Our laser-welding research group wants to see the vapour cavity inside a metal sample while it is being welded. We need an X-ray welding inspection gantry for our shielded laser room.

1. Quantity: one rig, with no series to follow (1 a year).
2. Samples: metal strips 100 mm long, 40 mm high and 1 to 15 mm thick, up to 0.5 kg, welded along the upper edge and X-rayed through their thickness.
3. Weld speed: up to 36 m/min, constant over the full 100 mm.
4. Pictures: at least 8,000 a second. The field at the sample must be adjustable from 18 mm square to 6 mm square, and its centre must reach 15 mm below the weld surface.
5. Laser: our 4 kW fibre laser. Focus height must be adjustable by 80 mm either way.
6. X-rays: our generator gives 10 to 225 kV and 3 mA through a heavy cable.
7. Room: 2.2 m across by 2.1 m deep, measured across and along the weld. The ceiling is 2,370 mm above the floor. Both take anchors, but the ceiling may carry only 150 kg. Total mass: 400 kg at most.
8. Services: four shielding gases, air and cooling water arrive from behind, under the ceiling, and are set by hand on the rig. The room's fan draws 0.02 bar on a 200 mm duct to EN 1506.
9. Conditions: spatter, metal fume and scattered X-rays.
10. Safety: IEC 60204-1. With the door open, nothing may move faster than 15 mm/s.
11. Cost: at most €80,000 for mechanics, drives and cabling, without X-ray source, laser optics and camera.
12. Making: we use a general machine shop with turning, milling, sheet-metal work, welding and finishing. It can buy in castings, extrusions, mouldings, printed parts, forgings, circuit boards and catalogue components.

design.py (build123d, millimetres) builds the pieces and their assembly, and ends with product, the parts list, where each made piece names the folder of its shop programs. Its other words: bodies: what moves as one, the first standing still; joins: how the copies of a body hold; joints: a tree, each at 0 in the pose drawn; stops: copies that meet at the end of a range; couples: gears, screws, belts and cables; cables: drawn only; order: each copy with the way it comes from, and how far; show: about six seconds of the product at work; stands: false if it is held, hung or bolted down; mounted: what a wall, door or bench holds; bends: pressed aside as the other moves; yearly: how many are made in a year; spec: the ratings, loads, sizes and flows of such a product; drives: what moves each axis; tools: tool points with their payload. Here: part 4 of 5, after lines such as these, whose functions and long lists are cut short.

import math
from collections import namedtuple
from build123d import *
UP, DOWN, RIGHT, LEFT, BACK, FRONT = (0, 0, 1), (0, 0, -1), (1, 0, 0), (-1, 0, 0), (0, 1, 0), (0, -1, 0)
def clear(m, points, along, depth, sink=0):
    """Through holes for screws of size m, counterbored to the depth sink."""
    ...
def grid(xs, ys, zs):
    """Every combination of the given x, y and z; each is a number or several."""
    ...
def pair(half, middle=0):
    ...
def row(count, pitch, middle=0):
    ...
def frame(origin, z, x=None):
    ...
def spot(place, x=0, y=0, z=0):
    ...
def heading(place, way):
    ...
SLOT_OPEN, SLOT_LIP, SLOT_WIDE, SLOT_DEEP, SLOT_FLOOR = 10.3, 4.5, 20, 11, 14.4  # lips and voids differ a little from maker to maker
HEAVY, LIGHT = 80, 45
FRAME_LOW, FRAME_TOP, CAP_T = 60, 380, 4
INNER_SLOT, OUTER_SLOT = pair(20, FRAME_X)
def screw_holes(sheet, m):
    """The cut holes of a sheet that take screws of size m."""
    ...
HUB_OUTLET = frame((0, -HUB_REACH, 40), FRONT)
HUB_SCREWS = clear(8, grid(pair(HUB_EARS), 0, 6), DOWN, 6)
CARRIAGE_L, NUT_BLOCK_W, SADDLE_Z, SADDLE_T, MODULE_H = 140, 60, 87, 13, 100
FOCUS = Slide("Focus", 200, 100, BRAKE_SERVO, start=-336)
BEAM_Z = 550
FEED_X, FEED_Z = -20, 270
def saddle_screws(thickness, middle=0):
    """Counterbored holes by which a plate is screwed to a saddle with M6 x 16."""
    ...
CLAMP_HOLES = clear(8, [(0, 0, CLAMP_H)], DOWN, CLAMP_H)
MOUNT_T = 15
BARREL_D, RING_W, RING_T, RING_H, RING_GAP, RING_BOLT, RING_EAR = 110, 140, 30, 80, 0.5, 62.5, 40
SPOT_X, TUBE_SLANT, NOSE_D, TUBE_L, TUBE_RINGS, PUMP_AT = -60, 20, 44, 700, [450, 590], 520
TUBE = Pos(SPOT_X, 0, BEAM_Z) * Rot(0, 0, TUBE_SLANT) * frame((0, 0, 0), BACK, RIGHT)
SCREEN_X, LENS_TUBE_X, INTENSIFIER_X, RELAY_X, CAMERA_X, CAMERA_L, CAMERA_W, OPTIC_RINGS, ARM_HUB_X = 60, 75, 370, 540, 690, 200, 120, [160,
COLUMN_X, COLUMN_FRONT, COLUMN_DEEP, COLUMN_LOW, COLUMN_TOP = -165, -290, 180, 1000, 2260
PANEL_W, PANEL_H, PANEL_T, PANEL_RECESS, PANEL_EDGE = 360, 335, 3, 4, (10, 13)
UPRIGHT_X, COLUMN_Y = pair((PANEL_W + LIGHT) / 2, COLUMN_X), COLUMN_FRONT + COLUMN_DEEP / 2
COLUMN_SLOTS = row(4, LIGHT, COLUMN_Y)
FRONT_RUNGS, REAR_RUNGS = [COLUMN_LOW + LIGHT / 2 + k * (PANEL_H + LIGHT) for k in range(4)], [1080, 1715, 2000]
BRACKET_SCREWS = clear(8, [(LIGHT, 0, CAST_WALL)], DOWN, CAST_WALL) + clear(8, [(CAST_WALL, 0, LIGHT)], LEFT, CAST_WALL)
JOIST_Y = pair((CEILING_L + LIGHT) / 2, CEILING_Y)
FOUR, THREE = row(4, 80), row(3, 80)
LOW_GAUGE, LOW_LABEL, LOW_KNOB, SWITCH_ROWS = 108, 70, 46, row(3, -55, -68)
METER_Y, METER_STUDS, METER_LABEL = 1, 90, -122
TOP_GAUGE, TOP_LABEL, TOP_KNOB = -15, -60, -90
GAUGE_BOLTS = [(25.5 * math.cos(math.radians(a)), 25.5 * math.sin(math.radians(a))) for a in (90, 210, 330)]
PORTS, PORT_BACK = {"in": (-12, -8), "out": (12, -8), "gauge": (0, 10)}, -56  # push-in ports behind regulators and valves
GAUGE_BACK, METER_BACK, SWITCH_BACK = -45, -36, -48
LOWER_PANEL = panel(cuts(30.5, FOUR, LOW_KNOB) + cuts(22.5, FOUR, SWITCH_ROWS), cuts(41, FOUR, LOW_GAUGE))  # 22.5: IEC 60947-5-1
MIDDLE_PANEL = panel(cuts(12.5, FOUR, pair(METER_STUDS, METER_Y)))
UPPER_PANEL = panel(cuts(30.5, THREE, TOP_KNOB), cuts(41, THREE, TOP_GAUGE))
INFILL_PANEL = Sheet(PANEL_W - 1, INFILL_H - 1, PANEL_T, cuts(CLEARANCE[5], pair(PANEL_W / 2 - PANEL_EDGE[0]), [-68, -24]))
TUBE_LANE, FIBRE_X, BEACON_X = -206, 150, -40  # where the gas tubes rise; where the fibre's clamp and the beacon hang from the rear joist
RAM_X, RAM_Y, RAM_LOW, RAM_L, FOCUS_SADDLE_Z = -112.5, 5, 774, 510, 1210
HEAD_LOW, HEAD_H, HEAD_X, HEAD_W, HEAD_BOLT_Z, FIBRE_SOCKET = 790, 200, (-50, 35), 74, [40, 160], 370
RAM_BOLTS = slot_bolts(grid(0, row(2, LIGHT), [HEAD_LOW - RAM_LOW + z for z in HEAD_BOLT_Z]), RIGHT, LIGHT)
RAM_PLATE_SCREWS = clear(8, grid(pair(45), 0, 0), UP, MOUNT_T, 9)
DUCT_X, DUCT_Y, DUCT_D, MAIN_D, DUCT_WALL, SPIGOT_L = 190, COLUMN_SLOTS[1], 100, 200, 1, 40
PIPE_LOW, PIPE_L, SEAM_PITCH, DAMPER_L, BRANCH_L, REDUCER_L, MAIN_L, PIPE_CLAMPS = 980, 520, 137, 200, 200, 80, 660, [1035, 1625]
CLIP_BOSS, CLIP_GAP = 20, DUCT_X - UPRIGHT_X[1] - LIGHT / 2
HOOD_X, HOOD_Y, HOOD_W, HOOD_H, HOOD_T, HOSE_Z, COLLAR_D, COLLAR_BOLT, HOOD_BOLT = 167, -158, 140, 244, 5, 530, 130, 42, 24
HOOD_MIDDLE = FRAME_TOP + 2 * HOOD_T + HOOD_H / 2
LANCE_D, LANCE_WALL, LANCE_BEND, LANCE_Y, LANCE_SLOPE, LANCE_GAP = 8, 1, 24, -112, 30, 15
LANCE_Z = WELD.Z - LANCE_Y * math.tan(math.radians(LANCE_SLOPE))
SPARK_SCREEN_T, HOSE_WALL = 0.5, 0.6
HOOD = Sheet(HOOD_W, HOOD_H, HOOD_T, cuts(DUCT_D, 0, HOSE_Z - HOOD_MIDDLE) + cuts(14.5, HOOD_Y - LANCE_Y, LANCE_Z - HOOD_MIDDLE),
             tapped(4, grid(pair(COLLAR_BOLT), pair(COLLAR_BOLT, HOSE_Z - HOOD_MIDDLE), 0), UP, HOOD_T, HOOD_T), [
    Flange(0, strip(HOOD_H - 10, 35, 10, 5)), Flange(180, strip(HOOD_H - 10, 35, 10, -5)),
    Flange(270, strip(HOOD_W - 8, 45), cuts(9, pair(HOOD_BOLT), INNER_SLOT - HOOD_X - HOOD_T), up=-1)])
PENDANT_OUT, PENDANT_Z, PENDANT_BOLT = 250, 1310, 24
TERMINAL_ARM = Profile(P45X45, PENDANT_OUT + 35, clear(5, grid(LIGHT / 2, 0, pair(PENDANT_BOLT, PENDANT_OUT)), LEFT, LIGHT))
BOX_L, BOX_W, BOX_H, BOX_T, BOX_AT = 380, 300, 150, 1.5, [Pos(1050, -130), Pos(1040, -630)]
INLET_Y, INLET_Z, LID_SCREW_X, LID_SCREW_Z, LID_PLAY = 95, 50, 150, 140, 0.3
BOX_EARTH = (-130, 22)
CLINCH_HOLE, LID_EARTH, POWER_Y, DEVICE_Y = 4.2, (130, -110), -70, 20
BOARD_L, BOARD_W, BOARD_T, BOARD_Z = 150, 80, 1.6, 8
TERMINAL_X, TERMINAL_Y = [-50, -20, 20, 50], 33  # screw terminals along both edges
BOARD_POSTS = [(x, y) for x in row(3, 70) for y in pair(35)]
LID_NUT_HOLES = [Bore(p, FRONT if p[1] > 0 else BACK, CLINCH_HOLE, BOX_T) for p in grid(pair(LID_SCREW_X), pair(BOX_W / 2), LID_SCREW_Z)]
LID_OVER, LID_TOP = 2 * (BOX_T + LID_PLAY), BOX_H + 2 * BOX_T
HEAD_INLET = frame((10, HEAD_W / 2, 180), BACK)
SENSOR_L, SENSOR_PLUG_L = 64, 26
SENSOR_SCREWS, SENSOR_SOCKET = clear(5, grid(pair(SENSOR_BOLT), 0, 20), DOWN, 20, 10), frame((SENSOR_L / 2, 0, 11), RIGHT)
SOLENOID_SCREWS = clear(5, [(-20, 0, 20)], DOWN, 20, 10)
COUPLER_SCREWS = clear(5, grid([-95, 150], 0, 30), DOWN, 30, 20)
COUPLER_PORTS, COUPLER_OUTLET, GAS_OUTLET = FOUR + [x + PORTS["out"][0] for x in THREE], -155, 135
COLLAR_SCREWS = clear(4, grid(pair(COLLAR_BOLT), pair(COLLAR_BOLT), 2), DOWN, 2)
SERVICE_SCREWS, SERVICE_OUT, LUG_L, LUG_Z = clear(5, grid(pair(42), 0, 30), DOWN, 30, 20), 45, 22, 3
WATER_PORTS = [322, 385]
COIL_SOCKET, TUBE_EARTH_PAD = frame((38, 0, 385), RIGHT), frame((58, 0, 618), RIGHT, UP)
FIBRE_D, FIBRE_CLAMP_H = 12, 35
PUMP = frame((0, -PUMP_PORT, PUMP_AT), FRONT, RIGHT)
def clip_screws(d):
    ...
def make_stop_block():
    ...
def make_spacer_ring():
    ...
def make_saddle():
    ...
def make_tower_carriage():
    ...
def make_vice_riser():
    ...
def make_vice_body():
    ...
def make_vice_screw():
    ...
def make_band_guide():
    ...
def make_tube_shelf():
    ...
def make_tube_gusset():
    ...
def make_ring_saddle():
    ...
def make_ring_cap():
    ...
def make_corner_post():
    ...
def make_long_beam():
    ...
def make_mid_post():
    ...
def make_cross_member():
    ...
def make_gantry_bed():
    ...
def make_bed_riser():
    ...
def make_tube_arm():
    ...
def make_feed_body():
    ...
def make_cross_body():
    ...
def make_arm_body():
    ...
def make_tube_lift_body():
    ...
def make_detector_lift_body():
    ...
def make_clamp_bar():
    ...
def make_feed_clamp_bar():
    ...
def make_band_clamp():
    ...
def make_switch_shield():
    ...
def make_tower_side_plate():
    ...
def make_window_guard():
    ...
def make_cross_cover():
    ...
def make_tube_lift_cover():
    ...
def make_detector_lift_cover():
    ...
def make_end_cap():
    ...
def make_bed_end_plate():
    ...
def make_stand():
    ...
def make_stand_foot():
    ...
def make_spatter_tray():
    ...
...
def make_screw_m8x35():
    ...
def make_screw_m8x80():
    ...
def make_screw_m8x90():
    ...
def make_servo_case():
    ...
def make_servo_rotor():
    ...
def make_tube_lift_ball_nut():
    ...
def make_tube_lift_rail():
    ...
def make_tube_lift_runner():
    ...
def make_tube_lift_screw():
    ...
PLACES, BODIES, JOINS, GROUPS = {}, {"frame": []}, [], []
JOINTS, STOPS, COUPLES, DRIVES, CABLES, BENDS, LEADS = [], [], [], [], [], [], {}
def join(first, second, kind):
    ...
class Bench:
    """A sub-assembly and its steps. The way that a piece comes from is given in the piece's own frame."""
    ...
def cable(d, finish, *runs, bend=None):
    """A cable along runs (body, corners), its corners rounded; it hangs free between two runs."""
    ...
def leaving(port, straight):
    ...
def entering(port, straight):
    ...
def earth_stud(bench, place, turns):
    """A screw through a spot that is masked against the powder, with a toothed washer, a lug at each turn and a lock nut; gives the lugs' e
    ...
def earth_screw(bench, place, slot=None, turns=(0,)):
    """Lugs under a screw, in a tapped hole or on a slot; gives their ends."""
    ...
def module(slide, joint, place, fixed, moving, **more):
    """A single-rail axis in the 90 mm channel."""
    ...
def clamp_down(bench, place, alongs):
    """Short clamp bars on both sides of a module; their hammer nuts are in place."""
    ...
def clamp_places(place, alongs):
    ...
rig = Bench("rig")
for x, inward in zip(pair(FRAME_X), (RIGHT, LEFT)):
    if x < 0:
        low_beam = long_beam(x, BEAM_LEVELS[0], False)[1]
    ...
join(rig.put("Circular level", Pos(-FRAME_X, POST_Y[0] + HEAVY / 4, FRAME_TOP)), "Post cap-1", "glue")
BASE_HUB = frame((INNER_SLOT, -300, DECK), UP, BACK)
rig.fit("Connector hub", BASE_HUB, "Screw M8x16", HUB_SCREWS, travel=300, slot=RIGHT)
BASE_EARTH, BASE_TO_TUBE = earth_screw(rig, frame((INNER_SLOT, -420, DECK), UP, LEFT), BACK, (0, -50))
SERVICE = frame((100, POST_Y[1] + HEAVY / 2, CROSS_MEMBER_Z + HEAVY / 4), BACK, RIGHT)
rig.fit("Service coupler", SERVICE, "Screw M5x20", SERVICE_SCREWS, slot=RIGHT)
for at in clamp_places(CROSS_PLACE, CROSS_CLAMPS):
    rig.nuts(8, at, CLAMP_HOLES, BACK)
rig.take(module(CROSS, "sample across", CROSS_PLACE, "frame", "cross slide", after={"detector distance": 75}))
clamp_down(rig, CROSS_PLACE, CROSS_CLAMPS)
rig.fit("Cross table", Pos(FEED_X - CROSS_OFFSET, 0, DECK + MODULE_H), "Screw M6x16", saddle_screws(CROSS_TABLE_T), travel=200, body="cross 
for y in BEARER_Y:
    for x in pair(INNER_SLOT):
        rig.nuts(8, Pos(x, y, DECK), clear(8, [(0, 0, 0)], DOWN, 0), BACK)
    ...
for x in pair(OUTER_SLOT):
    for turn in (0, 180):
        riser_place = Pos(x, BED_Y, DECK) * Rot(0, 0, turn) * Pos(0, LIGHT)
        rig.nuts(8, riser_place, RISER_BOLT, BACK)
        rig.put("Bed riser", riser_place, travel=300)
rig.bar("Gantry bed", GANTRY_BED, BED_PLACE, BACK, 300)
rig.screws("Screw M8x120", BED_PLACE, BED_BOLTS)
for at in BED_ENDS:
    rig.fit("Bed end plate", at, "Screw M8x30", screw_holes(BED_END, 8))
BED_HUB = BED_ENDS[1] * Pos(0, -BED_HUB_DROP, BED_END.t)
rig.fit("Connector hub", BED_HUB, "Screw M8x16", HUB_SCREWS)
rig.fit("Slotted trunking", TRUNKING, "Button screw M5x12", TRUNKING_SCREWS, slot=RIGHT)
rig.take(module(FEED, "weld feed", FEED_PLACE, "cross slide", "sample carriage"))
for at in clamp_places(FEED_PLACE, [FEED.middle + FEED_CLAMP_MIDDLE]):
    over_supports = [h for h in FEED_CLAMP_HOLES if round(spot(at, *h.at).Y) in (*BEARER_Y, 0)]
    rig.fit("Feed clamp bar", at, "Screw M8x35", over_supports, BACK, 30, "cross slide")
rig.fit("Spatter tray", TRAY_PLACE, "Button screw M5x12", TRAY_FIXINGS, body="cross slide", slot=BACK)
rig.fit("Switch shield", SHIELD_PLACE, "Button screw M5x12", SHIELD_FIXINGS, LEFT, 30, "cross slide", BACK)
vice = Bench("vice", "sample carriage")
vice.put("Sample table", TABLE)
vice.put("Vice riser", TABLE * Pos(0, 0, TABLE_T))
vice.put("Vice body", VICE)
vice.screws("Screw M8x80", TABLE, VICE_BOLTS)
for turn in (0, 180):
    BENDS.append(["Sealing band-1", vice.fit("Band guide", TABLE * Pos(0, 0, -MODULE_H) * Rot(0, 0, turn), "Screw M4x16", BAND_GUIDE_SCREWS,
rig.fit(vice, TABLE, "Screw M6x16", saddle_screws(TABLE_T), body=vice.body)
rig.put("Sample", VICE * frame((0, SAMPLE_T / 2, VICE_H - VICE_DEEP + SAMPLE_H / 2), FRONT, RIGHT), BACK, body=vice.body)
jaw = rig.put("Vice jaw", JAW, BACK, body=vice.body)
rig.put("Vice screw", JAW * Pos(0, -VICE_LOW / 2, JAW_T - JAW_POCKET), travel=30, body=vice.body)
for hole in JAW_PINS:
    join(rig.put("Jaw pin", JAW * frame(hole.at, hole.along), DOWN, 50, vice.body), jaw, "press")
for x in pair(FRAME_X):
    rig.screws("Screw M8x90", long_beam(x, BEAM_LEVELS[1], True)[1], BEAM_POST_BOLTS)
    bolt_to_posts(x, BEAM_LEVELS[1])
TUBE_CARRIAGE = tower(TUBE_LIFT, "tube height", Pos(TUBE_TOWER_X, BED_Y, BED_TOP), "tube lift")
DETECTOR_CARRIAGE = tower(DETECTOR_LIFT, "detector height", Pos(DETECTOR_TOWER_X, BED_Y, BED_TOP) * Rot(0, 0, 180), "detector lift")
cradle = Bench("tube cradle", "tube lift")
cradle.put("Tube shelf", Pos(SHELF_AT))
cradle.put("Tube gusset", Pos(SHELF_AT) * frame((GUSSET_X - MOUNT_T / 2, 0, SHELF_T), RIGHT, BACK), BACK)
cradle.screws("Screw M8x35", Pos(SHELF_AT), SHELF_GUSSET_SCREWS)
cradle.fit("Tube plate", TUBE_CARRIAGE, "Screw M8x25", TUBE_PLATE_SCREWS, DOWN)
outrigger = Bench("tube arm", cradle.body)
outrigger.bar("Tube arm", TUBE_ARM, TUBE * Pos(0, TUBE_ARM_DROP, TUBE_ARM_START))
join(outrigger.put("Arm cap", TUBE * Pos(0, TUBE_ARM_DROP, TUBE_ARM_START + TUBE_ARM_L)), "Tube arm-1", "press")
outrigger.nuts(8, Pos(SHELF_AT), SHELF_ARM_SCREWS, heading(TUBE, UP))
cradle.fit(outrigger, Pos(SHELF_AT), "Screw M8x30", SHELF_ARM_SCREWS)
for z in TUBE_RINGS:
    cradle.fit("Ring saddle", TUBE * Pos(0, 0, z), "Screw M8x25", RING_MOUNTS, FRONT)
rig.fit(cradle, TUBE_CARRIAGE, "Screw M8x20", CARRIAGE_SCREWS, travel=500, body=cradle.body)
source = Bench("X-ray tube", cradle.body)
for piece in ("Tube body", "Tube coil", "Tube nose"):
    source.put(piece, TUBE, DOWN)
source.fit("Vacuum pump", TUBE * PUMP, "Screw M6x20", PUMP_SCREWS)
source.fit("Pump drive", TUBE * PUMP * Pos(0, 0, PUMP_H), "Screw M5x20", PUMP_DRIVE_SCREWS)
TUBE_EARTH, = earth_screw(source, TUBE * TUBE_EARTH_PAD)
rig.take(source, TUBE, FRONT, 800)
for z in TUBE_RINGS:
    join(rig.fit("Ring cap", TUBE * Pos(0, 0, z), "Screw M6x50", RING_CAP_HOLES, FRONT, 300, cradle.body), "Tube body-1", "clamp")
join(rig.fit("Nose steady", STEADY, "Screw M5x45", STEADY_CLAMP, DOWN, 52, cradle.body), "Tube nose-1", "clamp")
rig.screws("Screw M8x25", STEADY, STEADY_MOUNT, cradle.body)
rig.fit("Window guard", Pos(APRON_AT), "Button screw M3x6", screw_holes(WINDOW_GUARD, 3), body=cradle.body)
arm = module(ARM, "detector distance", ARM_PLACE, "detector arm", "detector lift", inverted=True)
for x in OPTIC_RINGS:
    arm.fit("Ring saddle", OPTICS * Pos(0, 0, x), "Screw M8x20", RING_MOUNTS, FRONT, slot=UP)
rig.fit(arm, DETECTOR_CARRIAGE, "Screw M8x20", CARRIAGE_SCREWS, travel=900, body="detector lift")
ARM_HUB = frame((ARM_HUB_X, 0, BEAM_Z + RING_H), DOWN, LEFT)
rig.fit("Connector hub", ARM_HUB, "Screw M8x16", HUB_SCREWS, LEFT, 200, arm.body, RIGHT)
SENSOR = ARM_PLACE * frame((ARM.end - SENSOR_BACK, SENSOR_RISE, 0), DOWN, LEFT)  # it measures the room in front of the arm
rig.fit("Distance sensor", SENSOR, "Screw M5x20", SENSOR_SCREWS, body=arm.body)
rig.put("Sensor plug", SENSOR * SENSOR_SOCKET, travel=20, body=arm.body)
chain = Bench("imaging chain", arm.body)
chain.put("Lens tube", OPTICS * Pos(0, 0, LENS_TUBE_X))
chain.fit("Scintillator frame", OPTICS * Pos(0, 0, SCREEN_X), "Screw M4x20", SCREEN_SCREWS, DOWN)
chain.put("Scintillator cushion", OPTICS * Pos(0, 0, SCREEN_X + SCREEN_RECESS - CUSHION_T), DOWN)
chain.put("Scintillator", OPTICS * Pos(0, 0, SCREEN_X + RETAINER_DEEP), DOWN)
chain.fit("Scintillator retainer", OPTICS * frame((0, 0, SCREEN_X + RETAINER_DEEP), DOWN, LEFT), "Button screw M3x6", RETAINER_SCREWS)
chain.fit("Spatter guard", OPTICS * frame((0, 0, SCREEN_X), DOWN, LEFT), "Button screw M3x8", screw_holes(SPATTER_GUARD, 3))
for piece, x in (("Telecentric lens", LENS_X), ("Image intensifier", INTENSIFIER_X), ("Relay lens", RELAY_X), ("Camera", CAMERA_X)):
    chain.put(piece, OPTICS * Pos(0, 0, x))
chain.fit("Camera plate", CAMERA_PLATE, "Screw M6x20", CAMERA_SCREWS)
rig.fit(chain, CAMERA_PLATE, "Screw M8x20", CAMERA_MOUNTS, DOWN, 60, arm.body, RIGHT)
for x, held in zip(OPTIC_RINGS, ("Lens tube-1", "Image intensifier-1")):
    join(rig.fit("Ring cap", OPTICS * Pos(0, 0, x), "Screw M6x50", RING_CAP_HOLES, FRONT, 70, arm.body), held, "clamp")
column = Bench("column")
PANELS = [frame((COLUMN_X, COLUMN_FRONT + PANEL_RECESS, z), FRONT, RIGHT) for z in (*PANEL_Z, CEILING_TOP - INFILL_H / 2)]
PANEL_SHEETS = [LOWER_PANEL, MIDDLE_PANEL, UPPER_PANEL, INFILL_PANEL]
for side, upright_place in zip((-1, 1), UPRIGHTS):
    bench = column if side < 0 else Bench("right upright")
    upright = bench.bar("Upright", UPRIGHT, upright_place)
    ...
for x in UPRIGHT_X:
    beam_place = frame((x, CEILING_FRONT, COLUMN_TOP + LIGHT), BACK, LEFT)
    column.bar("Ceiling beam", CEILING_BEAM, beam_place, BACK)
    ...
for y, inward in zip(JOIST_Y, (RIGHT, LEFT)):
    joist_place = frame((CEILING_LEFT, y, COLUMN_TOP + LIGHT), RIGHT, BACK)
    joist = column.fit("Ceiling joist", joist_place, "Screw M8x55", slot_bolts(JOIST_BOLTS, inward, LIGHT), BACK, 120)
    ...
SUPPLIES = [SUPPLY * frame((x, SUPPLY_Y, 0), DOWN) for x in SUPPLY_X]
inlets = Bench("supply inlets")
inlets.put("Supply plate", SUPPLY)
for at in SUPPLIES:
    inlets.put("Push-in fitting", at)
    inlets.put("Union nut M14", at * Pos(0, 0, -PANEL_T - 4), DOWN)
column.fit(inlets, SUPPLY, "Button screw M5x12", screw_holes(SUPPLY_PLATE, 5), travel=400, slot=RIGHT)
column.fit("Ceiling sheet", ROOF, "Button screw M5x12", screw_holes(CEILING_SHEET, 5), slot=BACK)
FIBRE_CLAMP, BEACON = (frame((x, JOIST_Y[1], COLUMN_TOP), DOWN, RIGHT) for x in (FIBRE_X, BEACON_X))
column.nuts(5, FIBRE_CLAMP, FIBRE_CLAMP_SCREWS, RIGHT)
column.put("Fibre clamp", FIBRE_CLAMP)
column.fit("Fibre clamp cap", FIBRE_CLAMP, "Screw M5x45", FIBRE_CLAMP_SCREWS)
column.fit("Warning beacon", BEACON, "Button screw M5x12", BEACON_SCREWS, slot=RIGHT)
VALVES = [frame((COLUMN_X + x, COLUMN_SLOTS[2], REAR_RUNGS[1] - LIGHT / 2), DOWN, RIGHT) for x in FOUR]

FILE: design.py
for at in VALVES:
    column.fit("Solenoid valve", at, "Screw M5x20", SOLENOID_SCREWS, FRONT, 200, slot=RIGHT)
COUPLER = Pos(COLUMN_X, COLUMN_SLOTS[2], REAR_RUNGS[0] + LIGHT / 2)
column.fit("Tube coupler", COUPLER, "Screw M5x20", COUPLER_SCREWS, BACK, 200, slot=RIGHT)
COLUMN_HUB = frame((COLUMN_X - 100, COLUMN_SLOTS[2] + LIGHT / 2, REAR_RUNGS[2]), BACK, RIGHT)
column.fit("Connector hub", COLUMN_HUB, "Screw M8x16", HUB_SCREWS, travel=200, slot=RIGHT)

# ---- the focus axis and the welding head
FOCUS_PLACE = frame((RAM_X, COLUMN_SLOTS[2] + LIGHT / 2, FOCUS_SADDLE_Z + FOCUS.carriage), BACK, DOWN)
FOCUS_CLAMPS = [FOCUS_PLACE.position.Z - z for z in REAR_RUNGS[:2]]
for at in clamp_places(FOCUS_PLACE, FOCUS_CLAMPS):
    column.nuts(8, at, CLAMP_HOLES, BACK)
column.take(module(FOCUS, "laser focus", FOCUS_PLACE, "frame", "focus slide"), FOCUS_PLACE)
clamp_down(column, FOCUS_PLACE, FOCUS_CLAMPS)
ram = Bench("ram", "focus slide")
RAM_PLACE, RAM_PLATE, HEAD = Pos(RAM_X, RAM_Y, RAM_LOW), FOCUS_PLACE * Pos(FOCUS.carriage, 0, MODULE_H), Pos(FEED_X, 0, HEAD_LOW)
ram.put("Ram", RAM_PLACE)
for at in (Rot(180, 0, 0), Pos(0, 0, RAM_L)):
    join(ram.put("Ram cap", RAM_PLACE * at), "Ram-1", "press")
ram.fit("Ram plate", RAM_PLATE, "Screw M8x16", RAM_PLATE_SCREWS, DOWN, slot=RIGHT)
ram.put("Head spacer", frame((RAM_X + LIGHT / 2, RAM_Y, HEAD_LOW + HEAD_H / 2), RIGHT, BACK))
ram.unit(["Laser head", "Collimator", "Head camera"], HEAD, RIGHT)
ram.screws("Screw M8x65", RAM_PLACE, RAM_BOLTS)
ram.put("Gas nozzle", HEAD * Pos(0, 0, -10), DOWN)
column.fit(ram, RAM_PLATE, "Screw M6x16", saddle_screws(MOUNT_T), travel=300, body=ram.body)


# ---- the gas panels
def gauge(bench, place):
    bench.unit(["Gauge case", "Gauge dial"], place)
    bench.screws("Button screw M3x6", place, clear(3, [(x, y, 2) for x, y in GAUGE_BOLTS], DOWN, 2))


def valve(bench, piece, place):
    name = bench.put(piece, place, DOWN)
    bench.put("Panel nut M30" if piece == "Regulator" else "Valve nut M30", place)
    return name


for name, face, sheet, columns, label in zip(("Lower panel", "Middle panel", "Upper panel"), PANELS, PANEL_SHEETS, (FOUR, FOUR, THREE), (LOW_LABEL, METER_LABEL, TOP_LABEL)):
    bench = Bench(name.lower())
    sheet_copy = bench.put(name, face * Pos(0, 0, -PANEL_T))
    for x in columns:
        join(bench.put("Long label plate" if sheet is UPPER_PANEL and not x else "Label plate", face * Pos(x, label)), sheet_copy, "glue")
        if sheet is LOWER_PANEL:
            gauge(bench, face * Pos(x, LOW_GAUGE))
            valve(bench, "Regulator", face * Pos(x, LOW_KNOB))
            for y in SWITCH_ROWS:
                button = x < 0 and y == SWITCH_ROWS[2]
                join(*bench.unit(["Button cap", "Button body"] if button else ["Switch knob", "Switch body"], face * Pos(x, y)), "press")
                bench.put("Panel nut M22", face * Pos(x, y, -PANEL_T - 4), DOWN)
        elif sheet is MIDDLE_PANEL:
            bench.unit(["Flowmeter body", ("Flowmeter glass", frame((0, -62, 17), BACK, RIGHT), None), ("Flowmeter knob", Pos(0, -88, 22), None),
                        ("Flowmeter plate", Pos(0, METER_STUDS, 22), None)], face * Pos(x, METER_Y))
            for y in pair(METER_STUDS, METER_Y):
                bench.put("Panel nut M12", face * Pos(x, y, -PANEL_T - 4), DOWN)
        else:
            gauge(bench, face * Pos(x, TOP_GAUGE))
            fitted = valve(bench, "Lever valve" if x else "Regulator", face * Pos(x, TOP_KNOB))
            if x:
                join(bench.put("Valve lever", face * Pos(x, TOP_KNOB)), fitted, "press")
    column.fit(bench, face * Pos(0, 0, -PANEL_T), "Button screw M5x12", screw_holes(sheet, 5), travel=700)
column.fit("Infill panel", PANELS[3] * Pos(0, 0, -PANEL_T), "Button screw M5x12", screw_holes(INFILL_PANEL, 5), travel=200)
COLUMN_EARTH, = earth_screw(column, COLUMN_HUB * Pos(165, 0) * Rot(0, 0, 180), RIGHT)
rig.take(column, way=FRONT, travel=1500)


# ---- the fume duct
def hang(clip, place, gap, rod, slot):
    """The fixed half of a pipe clip, on a threaded rod from a slot that lies gap away toward -x."""
    foot = place * frame((-gap, 0, 0), RIGHT, slot)
    rig.twist_in("Hammer nut M8", foot * Pos(0, 0, -SLOT_LIP))
    rig.put(f"Rod M8x{rod}", foot * Pos(0, 0, rod - 10))
    if clip == "Pipe clip":  # screwed down on a sleeve, which takes the bending
        rig.put("Clip spacer", foot, travel=rod)
    else:
        rig.put("Washer M8", foot, travel=rod)
        rig.put("Nut M8", foot * Pos(0, 0, 1.6), travel=rod)
    rig.put(clip, place, RIGHT)


PIPE = Pos(DUCT_X, DUCT_Y, PIPE_LOW)
ELBOW = PIPE * Pos(0, 0, PIPE_L + DAMPER_L)
BRANCH = ELBOW * bend_end(DUCT_D, 45)
MAIN_BEND = BRANCH * Pos(0, 0, BRANCH_L + REDUCER_L) * Rot(0, 0, 90)
MAIN = MAIN_BEND * bend_end(MAIN_D, 90)
MAIN_CLIP = frame((MAIN.position.X, JOIST_Y[1], MAIN.position.Z), BACK, DOWN)
for z in PIPE_CLAMPS:
    hang("Pipe clip", Pos(DUCT_X, DUCT_Y, z), CLIP_GAP, 80, UP)
hang("Main clip", MAIN_CLIP, COLUMN_TOP - MAIN.position.Z, 50, BACK)
duct = Bench("duct")
run = [duct.put("Duct pipe", PIPE)]
for piece, at in (("Damper", PIPE * Pos(0, 0, PIPE_L)), ("Duct bend", ELBOW), ("Branch pipe", BRANCH), ("Reducer", BRANCH * Pos(0, 0, BRANCH_L)), ("Main bend", MAIN_BEND)):
    run.append(duct.put(piece, at, travel=SPIGOT_L + 5))
rig.take(duct, way=RIGHT, travel=50)
run.append(rig.copy("Main duct", MAIN))
rig.steps.append({"put": run[-1:], "path": [heading(MAIN, UP) * (SPIGOT_L + 5), Vector(DOWN) * MAIN_D]})
for lower, upper in zip(run, run[1:]):
    join(upper, lower, "press")  # slip joints with lip seals, each secured by three sheet screws; neither is drawn
for z, pipe in zip(PIPE_CLAMPS, run):
    join(rig.fit("Pipe clip strap", Pos(DUCT_X, DUCT_Y, z), "Screw M5x16", clip_screws(DUCT_D), RIGHT), pipe, "clamp")
join(rig.fit("Main clip strap", MAIN_CLIP, "Screw M5x16", clip_screws(MAIN_D), RIGHT, 200), run[-1], "clamp")
HOOD_PLACE = frame((HOOD_X, HOOD_Y, HOOD_MIDDLE), LEFT, FRONT)
HOOD_FEET = clear(8, grid(pair(HOOD_BOLT), FRAME_TOP + HOOD.t - HOOD_MIDDLE, HOOD_X - INNER_SLOT), FRONT, HOOD.t)
rig.nuts(8, HOOD_PLACE, HOOD_FEET, RIGHT)
rig.put("Fume hood", HOOD_PLACE, RIGHT, 600)
for hole in HOOD_FEET:
    rig.put("Washer M8", HOOD_PLACE * frame(hole.at, BACK), travel=20)
rig.screws("Screw M8x16", HOOD_PLACE, [h._replace(sink=-1.6) for h in HOOD_FEET])
LANCE_UNION = frame((HOOD_X, LANCE_Y, LANCE_Z), RIGHT)
union = rig.put("Lance union", LANCE_UNION, travel=30)
rig.put("Union nut M14", LANCE_UNION * Pos(0, 0, -HOOD_T - 4), DOWN, 30)
LANCE = Pos(LANCE_UNION.position) * Rot(-LANCE_SLOPE, 0, 0) * Rot(0, 180, 0)
lance = rig.copy("Gas lance", LANCE)
rig.steps.append({"put": [lance], "path": [Vector(LEFT) * 17, Vector(UP) * 30, Vector(FRONT) * 300]})
join(lance, union, "clamp")  # the ferrule and its nut are not drawn
COLLAR = frame((HOOD_X + SPARK_SCREEN_T, HOOD_Y, HOSE_Z), RIGHT, BACK)
rig.put("Spark screen", COLLAR * Pos(0, 0, -SPARK_SCREEN_T))
rig.fit("Hose collar", COLLAR, "Button screw M4x8", COLLAR_SCREWS)
hose = rig.put("Fume hose", Location(), (1, 0, -1), 60)
for at, spigot in ((PIPE * Pos(0, 0, 10), run[0]), (COLLAR * Pos(0, 0, 16), "Hose collar-1")):
    clip = rig.copy("Hose clip", at)
    rig.steps.append({"put": [clip], "in_place": "opened"})
    join(clip, hose, "clamp")  # the clip's worm is not drawn
    join(hose, spigot, "press")  # pushed on by hand; it is the clip that squeezes

# ---- the hand terminal on its arm
PENDANT = frame((UPRIGHT_X[1] + LIGHT / 2, COLUMN_SLOTS[3], PENDANT_Z), RIGHT, BACK)
TERMINAL = frame(spot(PENDANT, -LIGHT / 2, 0, PENDANT_OUT), FRONT, RIGHT)
PENDANT_CORNERS = [PENDANT * frame((0, side * LIGHT / 2, 0), (0, side, 0), UP) for side in (-1, 1)]
pendant = Bench("hand terminal")
pendant.put("Terminal arm", PENDANT)
join(pendant.put("Arm cap", PENDANT * Pos(0, 0, TERMINAL_ARM.length)), "Terminal arm-1", "press")
pendant.unit(["Hand terminal", ("Stop button", frame((0, 85, 22), BACK), None), "Enabling switch", ("Mode key", Pos(0, -50, 45), None)], TERMINAL)
pendant.screws("Screw M5x45", PENDANT, [h._replace(sink=SLOT_DEEP) for h in TERMINAL_ARM.holes])
for corner in PENDANT_CORNERS:
    pendant.fit("Corner bracket", corner, "Screw M8x16", BRACKET_SCREWS[:1], slot=RIGHT)
    rig.nuts(8, corner, BRACKET_SCREWS[1:], UP)
rig.take(pendant, PENDANT)
for corner in PENDANT_CORNERS:
    rig.screws("Screw M8x16", corner, BRACKET_SCREWS[1:])

# ---- the floor boxes
BOX_INLETS, BOX_EARTHS = [], []
for k, at in enumerate(BOX_AT, 1):
    box = Bench(f"floor box {k}")
    shell = box.put("Floor box", at)
    for a, b in BOARD_POSTS:  # standoffs and nuts are clinched in before the box is coated
        join(box.put("Board standoff", at * Pos(a, b), DOWN), shell, "press")
    for hole in LID_NUT_HOLES:
        join(box.put("Lid nut", at * frame(hole.at, hole.along) * Pos(0, 0, BOX_T), travel=10), shell, "press")
    box.fit("Switch board", at * Pos(0, 0, BOARD_Z), "Button screw M3x8", clear(3, [(a, b, BOARD_T) for a, b in BOARD_POSTS], DOWN, BOARD_T), travel=200)
    for side, y, piece in ((-1, INLET_Y, "Conduit gland"), (1, POWER_Y, "Cabinet socket"), (1, INLET_Y, "Signal socket")):
        wall = at * frame((side * BOX_L / 2, y, INLET_Z), (side, 0, 0), BACK)
        box.put(piece, wall)
        box.put("Gland nut M50", wall * Pos(0, 0, -BOX_T - 6), DOWN, 30)
    wall = at * frame((BOX_L / 2, DEVICE_Y, INLET_Z), RIGHT, BACK)
    box.put("Data socket" if k == 1 else "Tube socket", wall)
    box.put("Gland nut M25", wall * Pos(0, 0, -BOX_T - 4), DOWN, 30)
    lid, lid_place = Bench(f"lid {k}"), at * frame((0, 0, LID_TOP), DOWN, RIGHT)
    lid.put("Box lid", lid_place)
    BOX_EARTHS.append(earth_stud(box, at * frame((BOX_T - BOX_L / 2, *BOX_EARTH), RIGHT, BACK), (0, 90)) + earth_stud(lid, lid_place * Pos(*LID_EARTH, BOX_T), (180,)))
    box.take(lid, travel=80)
    box.screws("Button screw M3x6", at, [h._replace(sink=-LID_OVER / 2) for h in LID_NUT_HOLES])
    rig.take(box, way=RIGHT, travel=500)
    BOX_INLETS.append(at * frame((-BOX_L / 2 - 45, INLET_Y, INLET_Z), LEFT))

# ================================================================ cables, hoses and tubes
LEAD_KINDS = [(10, "orange rubber"), (8, "green rubber"), (5, "black rubber")]  # motor with brake, encoder, switches

def axis_cables(joint, hub, sockets, way, body="frame", hub_body=None, bend=None, kinds=LEAD_KINDS):
    """The three cables of an axis. way(k, start, socket) gives the corners, or two lists with a free loop between them."""
    for k, (lead, socket, (d, finish)) in enumerate(zip(LEADS[joint], sockets, kinds)):
        start, end = lead.position, (hub * hub_socket(socket)).position
        corners = way(k, start, end)
        runs = [(body, [start, *corners[0]]), (hub_body, [*corners[1], end])] if hub_body else [(body, [start, *corners, end])]
        cable(d, finish, *runs, bend=bend)


def up_to_hub(x, e, floor=8):
    """From the floor under the frame, up into the base hub."""
    return [(x, e.Y, floor), (x, e.Y, e.Z)]


axis_cables("weld feed", BASE_HUB, (0, 4, 8), lambda k, s, e: (
    [(s.X, s.Y + 60 + 14 * k, s.Z), (s.X, s.Y + 60 + 14 * k, 180)] if k < 2 else [(s.X, -420, s.Z), (s.X - 45, -420, s.Z), (s.X - 45, -420, 220)],
    [(60 - 14 * k, -520 if k < 2 else -400, 8), *up_to_hub(60 - 14 * k, e)]), "cross slide", "frame")
axis_cables("sample across", BASE_HUB, (11, 10, 9), lambda k, s, e: (
    [(s.X + 64 - 14 * k, s.Y, s.Z), (s.X + 64 - 14 * k, -194 + 12 * k, s.Z), (70 - 14 * k, -194 + 12 * k, s.Z), (70 - 14 * k, e.Y, e.Z)] if k < 2 else [(0, s.Y, s.Z), (0, e.Y, e.Z)]))
axis_cables("tube height", BASE_HUB, (3, 2, 1), lambda k, s, e: (
    [(s.X, s.Y, 985), (-385 + 10 * k, 110, 860)] if k < 2 else [(s.X, s.Y, s.Z + 40), (-366, 70, s.Z + 40)])
    + [(-385 + 10 * k, 68, 480), (-350 + 10 * k, 60, 170), (-255, 40 + 10 * k, 8), (60 - 14 * k, -40 + 10 * k, 8), *up_to_hub(60 - 14 * k, e)],
    bend=120, kinds=[(d, "black rubber") for d in (14, 12, 5)])  # sleeved against spatter
axis_cables("detector height", BED_HUB, (3, 7, 11), lambda k, s, e: (
    [(s.X, s.Y, 900), (s.X + 70, 290 + 12 * k, 780), (s.X + 70, 290 + 12 * k, 320)] if k < 2 else [(s.X, s.Y, s.Z + 40), (s.X, 314, s.Z + 40), (s.X, 314, 320)])
    + [(e.X, 290 + 12 * k, 320), (e.X, e.Y, 320)])
axis_cables("detector distance", ARM_HUB, (10, 9, 8), lambda k, s, e: [(e.X, s.Y, s.Z), (e.X, 160, s.Z), (e.X, 160, e.Z)], "detector arm")
axis_cables("laser focus", COLUMN_HUB, (9, 10, 11), lambda k, s, e: (
    [(s.X, s.Y, 1555 + 14 * k), (e.X, s.Y, 1555 + 14 * k), (e.X, s.Y, 1800)] if k < 2 else [(s.X, s.Y, 1400), (e.X, e.Y, 1500)]) + [(e.X, e.Y, 1880)])
for (d, _), offset, socket, x in zip(LEAD_KINDS, row(3, 14), (15, 7, 14), (-8, 10, -30)):  # the detector lift's three cables go on side by side, each to a socket of its own
    outlet = Pos(0, offset) * BED_HUB * HUB_OUTLET
    cable(d, "black rubber", ("frame", [*leaving(outlet, outlet.position.Z - 22), (x, outlet.position.Y, 22), *up_to_hub(x, e := (BASE_HUB * hub_socket(socket)).position, 22), e]))

# The X-ray tube: the pump's cable, the coils' cable, earth, high-voltage cable, cooling water and backing line.
socket = (BASE_HUB * hub_socket(6)).position
cable(10, "black rubber", ("tube lift", [*leaving(TUBE * PUMP * frame((0, 40, 138), BACK), 260), spot(TUBE, 60, 20, 840)]),
      ("frame", [(-60, 640, 8), (-10, 400, 8), (-10, 260, 33), *up_to_hub(-10, socket, 33), socket]), bend=80)
socket = (BASE_HUB * hub_socket(13)).position
cable(6, "black rubber", ("tube lift", [*leaving(TUBE * COIL_SOCKET, 44), spot(TUBE, 82, 0, 790), spot(TUBE, 82, 70, 830)]),
      ("frame", [(-85, 640, 8), (-45, 400, 8), (-45, 260, 19), *up_to_hub(-45, socket, 19), socket]))
cable(6, "#a9c43a rubber", ("tube lift", [*leaving(TUBE_EARTH, 90), spot(TUBE, 66, 70, 780)]),
      ("frame", [(-20, 640, 8), (110, 400, 8), (110, spot(BASE_TO_TUBE, z=30).Y, 8), (110, *tuple(spot(BASE_TO_TUBE, z=30))[1:]), *entering(BASE_TO_TUBE, 30)]))  # 10 mm2
HV_PLUG = frame((-400, -60, 25), (2, -3, 0))
rig.put("High-voltage plug", HV_PLUG)
cable(32, "black rubber", ("tube lift", [*leaving(TUBE * Pos(0, 0, TUBE_L), 170), (-400, 830, 360)]),
      ("frame", [(-515, 600, 18), (-575, 400, 18), *entering(HV_PLUG, -230)]), bend=300)
cable(26, "black rubber", ("tube lift", [*leaving(TUBE * PUMP * frame((0, 50, 42), BACK), 110), spot(TUBE, 130, -40, 760)]),
      ("frame", [(20, 800, 300), *entering(SERVICE * Pos(0, 0, SERVICE_OUT), 190)]))  # two water tubes and the backing line in one sleeve
for z, x in zip(WATER_PORTS, (14, -14)):
    outlet, inlet = TUBE * PUMP * frame((x, -50, 42), FRONT), TUBE * frame((0, -36, z), FRONT)
    cable(16, "black rubber", ("tube lift", [outlet.position, *entering(inlet, 76)]))

for start, end, sag in ((310, 70, 14), (335, 50, 26)):  # to the target and back
    cable(6, "#e9c4d6 plastic", ("tube lift", [spot(TUBE, *p) for p in ((-26, 0, start), (-52, 0, start), (-44, sag, 190), (-48, 0, end), (-NOSE_D / 2, 0, end))]))

# The imaging chain, and the conduits to the floor boxes.
s, e = spot(SENSOR * SENSOR_SOCKET, z=SENSOR_PLUG_L), (ARM_HUB * hub_socket(4)).position
cable(4, "grey rubber", ("detector arm", [s, (1045, s.Y, s.Z), (1045, s.Y, e.Z), (1045, 120, e.Z), (e.X, 120, e.Z), e]))
for start, socket, d in (((CAMERA_X + 150, 40, BEAM_Z - CAMERA_W / 2), 11, 8), ((CAMERA_X + 180, 20, BEAM_Z - CAMERA_W / 2), 14, 6),  # the camera's supply and its data line
                         ((INTENSIFIER_X + 120, 0, BEAM_Z - BARREL_D / 2), 7, 5)):
    s, e = Vector(start), (ARM_HUB * hub_socket(socket)).position
    low = BEAM_Z - CAMERA_W / 2 - 4 * d
    cable(d, "black rubber", ("detector arm", [s, (s.X, s.Y, low), (e.X, s.Y, low), (e.X, 160 - 5 * d, low), (e.X, 160 - 5 * d, e.Z), e]))
cable(38, "black rubber", ("detector arm", [*leaving(ARM_HUB * HUB_OUTLET, 125), (640, -180, 585)]),
      ("frame", [(520, -140, 330), (540, -60, INLET_Z), BOX_INLETS[0].position]), bend=200)
cable(54, "black rubber", ("frame", [*leaving(BASE_HUB * HUB_OUTLET, 70), (470, -260, 30), (610, -300, INLET_Z), *entering(BOX_INLETS[1], 95)]), bend=250)
for at in BOX_AT:  # inside: the motor cables part from the encoder cables; the camera's or the tube's lead has a third socket; the switch cores go by way of the board
    wall = BOX_L / 2 - 12
    cable(24, "orange rubber", ("frame", [spot(at, *p) for p in ((-wall, INLET_Y - 10, INLET_Z + 7), (-90, INLET_Y - 10, INLET_Z + 7), (-40, 20, 85), (70, POWER_Y, 85), (130, POWER_Y, INLET_Z), (wall, POWER_Y, INLET_Z))]))
    cable(20, "green rubber", ("frame", [spot(at, x, INLET_Y + 13, INLET_Z + 6) for x in pair(wall)]))
    cable(10, "black rubber", ("frame", [spot(at, *p) for p in ((-wall, INLET_Y, INLET_Z - 20), (-90, INLET_Y, INLET_Z - 20), (60, DEVICE_Y, INLET_Z), (wall, DEVICE_Y, INLET_Z))]))
    for side in (-1, 1):
        for k, x in enumerate(TERMINAL_X[::-side]):
            y, z, turn, lane, low = INLET_Y + row(4, 6)[k], INLET_Z - 12, side * (140 - 8 * k), side * (TERMINAL_Y + 25 + 6 * k), BOARD_Z + BOARD_T + 3
            way = [(turn, y, z), (90, y, low), (x, y, low)] if side > 0 else [(turn, y, z), (turn, lane, z + 6 * k), (x, lane, z + 6 * k), (x, lane, low)]
            cable(4, "grey rubber", ("frame", [spot(at, *p) for p in [(side * wall, y, z), *way, (x, side * (TERMINAL_Y + 4), low)]]))

# The column: fibre, gas, valves, switches and the hand terminal.
# The fibre runs unbroken from the laser to the head. It is laid into its split clamp, and drawn from there on.
FIBRE_ENTRY = FIBRE_CLAMP * frame((0, -15, FIBRE_CLAMP_H / 2), BACK)
cable(FIBRE_D, "yellow rubber", ("focus slide", [*leaving(HEAD * Pos(0, 0, FIBRE_SOCKET), 130), (170, 290, 1520)]),
      ("frame", [(FIBRE_X, 330, 1960), *entering(FIBRE_ENTRY, 310)]), bend=220)  # the bow gives the focus axis its travel
s, e = spot(HEAD, HEAD_X[1] + 16, 10, 70), (COLUMN_HUB * hub_socket(15)).position
cable(5, "black rubber", ("focus slide", [s, s + (0, 35, 0), s + (0, 35, 330)]), ("frame", [(-120, 150, 1480), (e.X, 20, 1700), (e.X, e.Y, 1830), e]), bend=30)  # the head's camera
s, e = spot(BEACON, 0, 35, 25), (COLUMN_HUB * hub_socket(14)).position
cable(6, "grey rubber", ("frame", [s, (s.X, 0, s.Z), (s.X, 0, 1880), (e.X, 0, 1880), (e.X, e.Y, 1880), e]))
cable(LANCE_D, "grey rubber", ("frame", [*leaving(COUPLER * frame((GAS_OUTLET, 26, 15), BACK), 66), (120, -85, 1117), (225, -160, 1060), (225, -158, 915), (410, -100, 720), (400, -98, 640),
                                         *entering(LANCE_UNION * Pos(0, 0, 22), 60)]))  # shielding gas, tied behind the duct and its hose
cable(21, "black rubber", ("frame", [*leaving(COUPLER * frame((COUPLER_OUTLET, 36, 15), BACK), 60), (-315, 150, 1170), (-220, 250, 1060)]), ("focus slide", entering(HEAD * HEAD_INLET * Pos(0, 0, 20), 20)), bend=120)
for k, (face, x, knob, dial) in enumerate([(PANELS[0], x, LOW_KNOB, LOW_GAUGE) for x in FOUR] + [(PANELS[2], x, TOP_KNOB, TOP_GAUGE) for x in THREE]):
    port = {name: spot(face, x + a, knob + b, PORT_BACK) for name, (a, b) in PORTS.items()}
    lane = lambda p: Vector(p.X, TUBE_LANE, p.Z)
    stem, coupler = spot(face, x, dial, GAUGE_BACK), COUPLER * Pos(COUPLER_PORTS[k], 0, 40)
    ways = [[spot(SUPPLIES[k], z=20), lane(port["in"]), port["in"]], [port["gauge"], lane(port["gauge"]), lane(stem), stem]]
    if face is PANELS[0]:
        low, high = (spot(PANELS[1], x, y, METER_BACK) for y in pair(METER_STUDS, METER_Y))
        ways += [[port["out"], lane(port["out"]), lane(low), low], [high, spot(VALVES[k], 0, 24, 9)], [spot(VALVES[k], z=30), coupler.position]]
    else:
        ways += [[port["out"], lane(port["out"]), lane(spot(coupler, z=120)), *entering(coupler, 50)]]
    for corners in ways:
        cable(6, "blue plastic", ("frame", corners))
for k, x in enumerate(FOUR):
    for upper, lower in zip(SWITCH_ROWS, SWITCH_ROWS[1:]):
        cable(4, "grey rubber", ("frame", [spot(PANELS[0], x, lower + 7, SWITCH_BACK + 8), spot(PANELS[0], x, upper - 7, SWITCH_BACK + 8)]))
    s, e = spot(PANELS[0], x, SWITCH_ROWS[0], SWITCH_BACK), (COLUMN_HUB * hub_socket(k)).position
    cable(5, "grey rubber", ("frame", [s, s + (0, 25, 0), (s.X + 18, -165, 1240 + 8 * k), (e.X - 25, -165, 1290 + 8 * k), (e.X, e.Y, 1400), e]))
    s, e = spot(VALVES[k], 27, 0, 27), (COLUMN_HUB * hub_socket(4 + k)).position
    cable(4, "grey rubber", ("frame", [s, s - (0, 0, 25), (s.X, -165, 1590 - 8 * k), (-332, -165, 1590 - 8 * k), (-332, e.Y, 1590 - 8 * k), (e.X, e.Y, 1800), e]))
e = (COLUMN_HUB * hub_socket(8)).position
cable(8, "black rubber", ("frame", [*leaving(TERMINAL * frame((0, -85, 22), FRONT), 130), (230, -95, 1095), (110, -95, 1400), (80, -95, 1850), (e.X, e.Y, 1850), e]))

# Protective earth, 4 mm2: base, column, each box and each lid
e = (BASE_HUB * hub_socket(5)).position
earths = [[*leaving(BASE_EARTH, 88), (85, -385, e.Z - 12), (85, e.Y, e.Z - 12), (107, e.Y, e.Z), e], [*leaving(COLUMN_EARTH, 28), spot(COLUMN_HUB, 90, 0, 40), spot(COLUMN_HUB, 50, 0, 40)]]
for at, (to_socket, to_lid, on_lid) in zip(BOX_AT, BOX_EARTHS):
    earths.append([*leaving(to_socket, 16), spot(at, 120, POWER_Y - 22, BOX_EARTH[1]), *[spot(at, x, POWER_Y - 19, INLET_Z) for x in (150, BOX_L / 2 - 12)]])
    earths.append([*leaving(to_lid, 76), spot(at, 0, -110, 120), *entering(on_lid, 68)])
for corners in earths:
    cable(4, "#a9c43a rubber", ("frame", corners))

# ================================================================ the assembly
if __name__ == "__main__":
    assembly = Compound(children=[
        *[at * piece for piece in [make_long_beam()] for at in PLACES["Long beam"]],  # Long beam
        *[at * piece for piece in [make_core_insert()] for at in PLACES["Core insert"]],  # Core insert
        *[at * piece for piece in [make_corner_post()] for at in PLACES["Corner post"]],  # Corner post
        *[at * piece for piece in [make_post_cap()] for at in PLACES["Post cap"]],  # Post cap
        *[at * piece for piece in [make_foot_plate()] for at in PLACES["Foot plate"]],  # Foot plate
        *[at * piece for piece in [make_screw_m8x20()] for at in PLACES["Screw M8x20"]],  # Screw M8x20
        *[at * piece for piece in [make_levelling_foot()] for at in PLACES["Levelling foot"]],  # Levelling foot
        *[at * piece for piece in [make_nut_m12()] for at in PLACES["Nut M12"]],  # Nut M12
        *[at * piece for piece in [make_cross_member()] for at in PLACES["Cross member"]],  # Cross member
        *[at * piece for piece in [make_screw_m8x90()] for at in PLACES["Screw M8x90"]],  # Screw M8x90
        *[at * piece for piece in [make_mid_post()] for at in PLACES["Mid post"]],  # Mid post
        *[at * piece for piece in [make_circular_level()] for at in PLACES["Circular level"]],  # Circular level
        *[at * piece for piece in [make_hammer_nut_m8()] for at in PLACES["Hammer nut M8"]],  # Hammer nut M8
        *[at * piece for piece in [make_connector_hub()] for at in PLACES["Connector hub"]],  # Connector hub
        *[at * piece for piece in [make_screw_m8x16()] for at in PLACES["Screw M8x16"]],  # Screw M8x16
        *[at * piece for piece in [make_hammer_nut_m5()] for at in PLACES["Hammer nut M5"]],  # Hammer nut M5
        *[at * piece for piece in [make_contact_washer()] for at in PLACES["Contact washer"]],  # Contact washer
        *[at * piece for piece in [make_earth_lug()] for at in PLACES["Earth lug"]],  # Earth lug
        *[at * piece for piece in [make_button_screw_m5x12()] for at in PLACES["Button screw M5x12"]],  # Button screw M5x12
        *[at * piece for piece in [make_service_coupler()] for at in PLACES["Service coupler"]],  # Service coupler
        *[at * piece for piece in [make_screw_m5x20()] for at in PLACES["Screw M5x20"]],  # Screw M5x20
        *[at * piece for piece in [make_cross_body()] for at in PLACES["Cross body"]],  # Cross body
        *[at * piece for piece in [make_cross_rail()] for at in PLACES["Cross rail"]],  # Cross rail
        *[at * piece for piece in [make_screw_m4x20()] for at in PLACES["Screw M4x20"]],  # Screw M4x20
        *[at * piece for piece in [make_cross_runner()] for at in PLACES["Cross runner"]],  # Cross runner
        *[at * piece for piece in [make_cross_screw()] for at in PLACES["Cross screw"]],  # Cross screw
        *[at * piece for piece in [make_cross_ball_nut()] for at in PLACES["Cross ball nut"]],  # Cross ball nut
        *[at * piece for piece in [make_nut_block()] for at in PLACES["Nut block"]],  # Nut block
        *[at * piece for piece in [make_bearing_block()] for at in PLACES["Bearing block"]],  # Bearing block
        *[at * piece for piece in [make_fixed_bearing_outer()] for at in PLACES["Fixed bearing outer"]],  # Fixed bearing outer
        *[at * piece for piece in [make_fixed_bearing_inner()] for at in PLACES["Fixed bearing inner"]],  # Fixed bearing inner
        *[at * piece for piece in [make_buffer()] for at in PLACES["Buffer"]],  # Buffer
        *[at * piece for piece in [make_spacer_ring()] for at in PLACES["Spacer ring"]],  # Spacer ring
        *[at * piece for piece in [make_lock_nut()] for at in PLACES["Lock nut"]],  # Lock nut
        *[at * piece for piece in [make_floating_bearing_outer()] for at in PLACES["Floating bearing outer"]],  # Floating bearing outer
        *[at * piece for piece in [make_floating_bearing_inner()] for at in PLACES["Floating bearing inner"]],  # Floating bearing inner
        *[at * piece for piece in [make_circlip()] for at in PLACES["Circlip"]],  # Circlip
        *[at * piece for piece in [make_dowel()] for at in PLACES["Dowel"]],  # Dowel
        *[at * piece for piece in [make_screw_m5x10()] for at in PLACES["Screw M5x10"]],  # Screw M5x10
        *[at * piece for piece in [make_bearing_shim()] for at in PLACES["Bearing shim"]],  # Bearing shim
        *[at * piece for piece in [make_coupling_housing()] for at in PLACES["Coupling housing"]],  # Coupling housing
        *[at * piece for piece in [make_screw_hub()] for at in PLACES["Screw hub"]],  # Screw hub
        *[at * piece for piece in [make_coupling_star()] for at in PLACES["Coupling star"]],  # Coupling star
        *[at * piece for piece in [make_motor_hub()] for at in PLACES["Motor hub"]],  # Motor hub
        *[at * piece for piece in [make_motor_plate()] for at in PLACES["Motor plate"]],  # Motor plate
        *[at * piece for piece in [make_servo_case()] for at in PLACES["Servo case"]],  # Servo case
        *[at * piece for piece in [make_servo_rotor()] for at in PLACES["Servo rotor"]],  # Servo rotor
        *[at * piece for piece in [make_screw_m5x90()] for at in PLACES["Screw M5x90"]],  # Screw M5x90
        *[at * piece for piece in [make_motor_plug()] for at in PLACES["Motor plug"]],  # Motor plug
        *[at * piece for piece in [make_end_cap()] for at in PLACES["End cap"]],  # End cap
        *[at * piece for piece in [make_tail_plate()] for at in PLACES["Tail plate"]],  # Tail plate
        *[at * piece for piece in [make_stop_pin()] for at in PLACES["Stop pin"]],  # Stop pin
        *[at * piece for piece in [make_saddle()] for at in PLACES["Saddle"]],  # Saddle
        *[at * piece for piece in [make_screw_m5x60()] for at in PLACES["Screw M5x60"]],  # Screw M5x60
        *[at * piece for piece in [make_grease_nipple()] for at in PLACES["Grease nipple"]],  # Grease nipple
        *[at * piece for piece in [make_cross_cover()] for at in PLACES["Cross cover"]],  # Cross cover
        *[at * piece for piece in [make_button_screw_m3x8()] for at in PLACES["Button screw M3x8"]],  # Button screw M3x8
        *[at * piece for piece in [make_limit_switch()] for at in PLACES["Limit switch"]],  # Limit switch
        *[at * piece for piece in [make_switch_nut_m8()] for at in PLACES["Switch nut M8"]],  # Switch nut M8
        *[at * piece for piece in [make_switch_junction()] for at in PLACES["Switch junction"]],  # Switch junction
        *[at * piece for piece in [make_clamp_bar()] for at in PLACES["Clamp bar"]],  # Clamp bar
        *[at * piece for piece in [make_screw_m8x35()] for at in PLACES["Screw M8x35"]],  # Screw M8x35
        *[at * piece for piece in [make_cross_table()] for at in PLACES["Cross table"]],  # Cross table
        *[at * piece for piece in [make_screw_m6x16()] for at in PLACES["Screw M6x16"]],  # Screw M6x16
        *[at * piece for piece in [make_bearer_shim()] for at in PLACES["Bearer shim"]],  # Bearer shim
        *[at * piece for piece in [make_rail_bearer()] for at in PLACES["Rail bearer"]],  # Rail bearer
        *[at * piece for piece in [make_screw_m8x100()] for at in PLACES["Screw M8x100"]],  # Screw M8x100
        *[at * piece for piece in [make_outrigger_rail()] for at in PLACES["Outrigger rail"]],  # Outrigger rail
        *[at * piece for piece in [make_outrigger_runner()] for at in PLACES["Outrigger runner"]],  # Outrigger runner
        *[at * piece for piece in [make_shoe()] for at in PLACES["Shoe"]],  # Shoe
        *[at * piece for piece in [make_screw_m5x16()] for at in PLACES["Screw M5x16"]],  # Screw M5x16
        *[at * piece for piece in [make_bed_riser()] for at in PLACES["Bed riser"]],  # Bed riser
        *[at * piece for piece in [make_gantry_bed()] for at in PLACES["Gantry bed"]],  # Gantry bed
        *[at * piece for piece in [make_screw_m8x120()] for at in PLACES["Screw M8x120"]],  # Screw M8x120
        *[at * piece for piece in [make_bed_end_plate()] for at in PLACES["Bed end plate"]],  # Bed end plate
        *[at * piece for piece in [make_screw_m8x30()] for at in PLACES["Screw M8x30"]],  # Screw M8x30
        *[at * piece for piece in [make_slotted_trunking()] for at in PLACES["Slotted trunking"]],  # Slotted trunking
        *[at * piece for piece in [make_feed_body()] for at in PLACES["Feed body"]],  # Feed body
        *[at * piece for piece in [make_magnetic_tape()] for at in PLACES["Magnetic tape"]],  # Magnetic tape
        *[at * piece for piece in [make_feed_rail()] for at in PLACES["Feed rail"]],  # Feed rail
        *[at * piece for piece in [make_feed_runner()] for at in PLACES["Feed runner"]],  # Feed runner
        *[at * piece for piece in [make_feed_screw()] for at in PLACES["Feed screw"]],  # Feed screw
        *[at * piece for piece in [make_feed_ball_nut()] for at in PLACES["Feed ball nut"]],  # Feed ball nut
        *[at * piece for piece in [make_feed_head_plate()] for at in PLACES["Feed head plate"]],  # Feed head plate
        *[at * piece for piece in [make_stop_block()] for at in PLACES["Stop block"]],  # Stop block
        *[at * piece for piece in [make_feed_coupling_housing()] for at in PLACES["Feed coupling housing"]],  # Feed coupling housing
        *[at * piece for piece in [make_feed_screw_hub()] for at in PLACES["Feed screw hub"]],  # Feed screw hub
        *[at * piece for piece in [make_feed_coupling_star()] for at in PLACES["Feed coupling star"]],  # Feed coupling star
        *[at * piece for piece in [make_feed_motor_hub()] for at in PLACES["Feed motor hub"]],  # Feed motor hub
        *[at * piece for piece in [make_feed_motor_plate()] for at in PLACES["Feed motor plate"]],  # Feed motor plate
        *[at * piece for piece in [make_screw_m5x120()] for at in PLACES["Screw M5x120"]],  # Screw M5x120
        *[at * piece for piece in [make_feed_servo_case()] for at in PLACES["Feed servo case"]],  # Feed servo case
        *[at * piece for piece in [make_feed_servo_rotor()] for at in PLACES["Feed servo rotor"]],  # Feed servo rotor
        *[at * piece for piece in [make_screw_m6x20()] for at in PLACES["Screw M6x20"]],  # Screw M6x20
        *[at * piece for piece in [make_feed_tail_plate()] for at in PLACES["Feed tail plate"]],  # Feed tail plate
        *[at * piece for piece in [make_buffer_post_60()] for at in PLACES["Buffer post 60"]],  # Buffer post 60
        *[at * piece for piece in [make_glide_strip()] for at in PLACES["Glide strip"]],  # Glide strip
        *[at * piece for piece in [make_sealing_band()] for at in PLACES["Sealing band"]],  # Sealing band
        *[at * piece for piece in [make_band_clamp()] for at in PLACES["Band clamp"]],  # Band clamp
        *[at * piece for piece in [make_feed_clamp_bar()] for at in PLACES["Feed clamp bar"]],  # Feed clamp bar
        *[at * piece for piece in [make_spatter_tray()] for at in PLACES["Spatter tray"]],  # Spatter tray
        *[at * piece for piece in [make_switch_shield()] for at in PLACES["Switch shield"]],  # Switch shield
        *[at * piece for piece in [make_sample_table()] for at in PLACES["Sample table"]],  # Sample table
        *[at * piece for piece in [make_vice_riser()] for at in PLACES["Vice riser"]],  # Vice riser
        *[at * piece for piece in [make_vice_body()] for at in PLACES["Vice body"]],  # Vice body
        *[at * piece for piece in [make_screw_m8x80()] for at in PLACES["Screw M8x80"]],  # Screw M8x80
        *[at * piece for piece in [make_band_guide()] for at in PLACES["Band guide"]],  # Band guide

        *[at * piece for piece in [make_screw_m4x16()] for at in PLACES["Screw M4x16"]],  # Screw M4x16
        *[at * piece for piece in [make_sample()] for at in PLACES["Sample"]],  # Sample
        *[at * piece for piece in [make_vice_jaw()] for at in PLACES["Vice jaw"]],  # Vice jaw
        *[at * piece for piece in [make_vice_screw()] for at in PLACES["Vice screw"]],  # Vice screw
        *[at * piece for piece in [make_jaw_pin()] for at in PLACES["Jaw pin"]],  # Jaw pin
        *[at * piece for piece in [make_stand_foot()] for at in PLACES["Stand foot"]],  # Stand foot
        *[at * piece for piece in [make_stand()] for at in PLACES["Stand"]],  # Stand
        *[at * piece for piece in [make_tube_lift_body()] for at in PLACES["Tube lift body"]],  # Tube lift body
        *[at * piece for piece in [make_tube_lift_rail()] for at in PLACES["Tube lift rail"]],  # Tube lift rail
        *[at * piece for piece in [make_tube_lift_runner()] for at in PLACES["Tube lift runner"]],  # Tube lift runner
        *[at * piece for piece in [make_tube_lift_screw()] for at in PLACES["Tube lift screw"]],  # Tube lift screw
        *[at * piece for piece in [make_tube_lift_ball_nut()] for at in PLACES["Tube lift ball nut"]],  # Tube lift ball nut
        *[at * piece for piece in [make_tower_nut_block()] for at in PLACES["Tower nut block"]],  # Tower nut block
        *[at * piece for piece in [make_tower_head_plate()] for at in PLACES["Tower head plate"]],  # Tower head plate
        *[at * piece for piece in [make_brake_servo_case()] for at in PLACES["Brake servo case"]],  # Brake servo case
        *[at * piece for piece in [make_brake_servo_rotor()] for at in PLACES["Brake servo rotor"]],  # Brake servo rotor
        *[at * piece for piece in [make_tower_tail_plate()] for at in PLACES["Tower tail plate"]],  # Tower tail plate
        *[at * piece for piece in [make_tower_carriage()] for at in PLACES["Tower carriage"]],  # Tower carriage
        *[at * piece for piece in [make_tube_lift_cover()] for at in PLACES["Tube lift cover"]],  # Tube lift cover
        *[at * piece for piece in [make_tower_side_plate()] for at in PLACES["Tower side plate"]],  # Tower side plate
        *[at * piece for piece in [make_button_screw_m4x8()] for at in PLACES["Button screw M4x8"]],  # Button screw M4x8
        *[at * piece for piece in [make_detector_lift_body()] for at in PLACES["Detector lift body"]],  # Detector lift body
        *[at * piece for piece in [make_detector_lift_rail()] for at in PLACES["Detector lift rail"]],  # Detector lift rail
        *[at * piece for piece in [make_detector_lift_runner()] for at in PLACES["Detector lift runner"]],  # Detector lift runner
        *[at * piece for piece in [make_detector_lift_screw()] for at in PLACES["Detector lift screw"]],  # Detector lift screw
        *[at * piece for piece in [make_detector_lift_ball_nut()] for at in PLACES["Detector lift ball nut"]],  # Detector lift ball nut
        *[at * piece for piece in [make_buffer_post_20()] for at in PLACES["Buffer post 20"]],  # Buffer post 20
        *[at * piece for piece in [make_detector_lift_cover()] for at in PLACES["Detector lift cover"]],  # Detector lift cover
        *[at * piece for piece in [make_tube_shelf()] for at in PLACES["Tube shelf"]],  # Tube shelf
        *[at * piece for piece in [make_tube_gusset()] for at in PLACES["Tube gusset"]],  # Tube gusset
        *[at * piece for piece in [make_tube_plate()] for at in PLACES["Tube plate"]],  # Tube plate
        *[at * piece for piece in [make_screw_m8x25()] for at in PLACES["Screw M8x25"]],  # Screw M8x25
        *[at * piece for piece in [make_tube_arm()] for at in PLACES["Tube arm"]],  # Tube arm
        *[at * piece for piece in [make_arm_cap()] for at in PLACES["Arm cap"]],  # Arm cap
        *[at * piece for piece in [make_ring_saddle()] for at in PLACES["Ring saddle"]],  # Ring saddle
        *[at * piece for piece in [make_tube_body()] for at in PLACES["Tube body"]],  # Tube body
        *[at * piece for piece in [make_tube_coil()] for at in PLACES["Tube coil"]],  # Tube coil
        *[at * piece for piece in [make_tube_nose()] for at in PLACES["Tube nose"]],  # Tube nose
        *[at * piece for piece in [make_vacuum_pump()] for at in PLACES["Vacuum pump"]],  # Vacuum pump
        *[at * piece for piece in [make_pump_drive()] for at in PLACES["Pump drive"]],  # Pump drive
        *[at * piece for piece in [make_ring_cap()] for at in PLACES["Ring cap"]],  # Ring cap
        *[at * piece for piece in [make_screw_m6x50()] for at in PLACES["Screw M6x50"]],  # Screw M6x50
        *[at * piece for piece in [make_nose_steady()] for at in PLACES["Nose steady"]],  # Nose steady
        *[at * piece for piece in [make_screw_m5x45()] for at in PLACES["Screw M5x45"]],  # Screw M5x45
        *[at * piece for piece in [make_window_guard()] for at in PLACES["Window guard"]],  # Window guard
        *[at * piece for piece in [make_button_screw_m3x6()] for at in PLACES["Button screw M3x6"]],  # Button screw M3x6
        *[at * piece for piece in [make_arm_body()] for at in PLACES["Arm body"]],  # Arm body
        *[at * piece for piece in [make_arm_rail()] for at in PLACES["Arm rail"]],  # Arm rail
        *[at * piece for piece in [make_arm_runner()] for at in PLACES["Arm runner"]],  # Arm runner
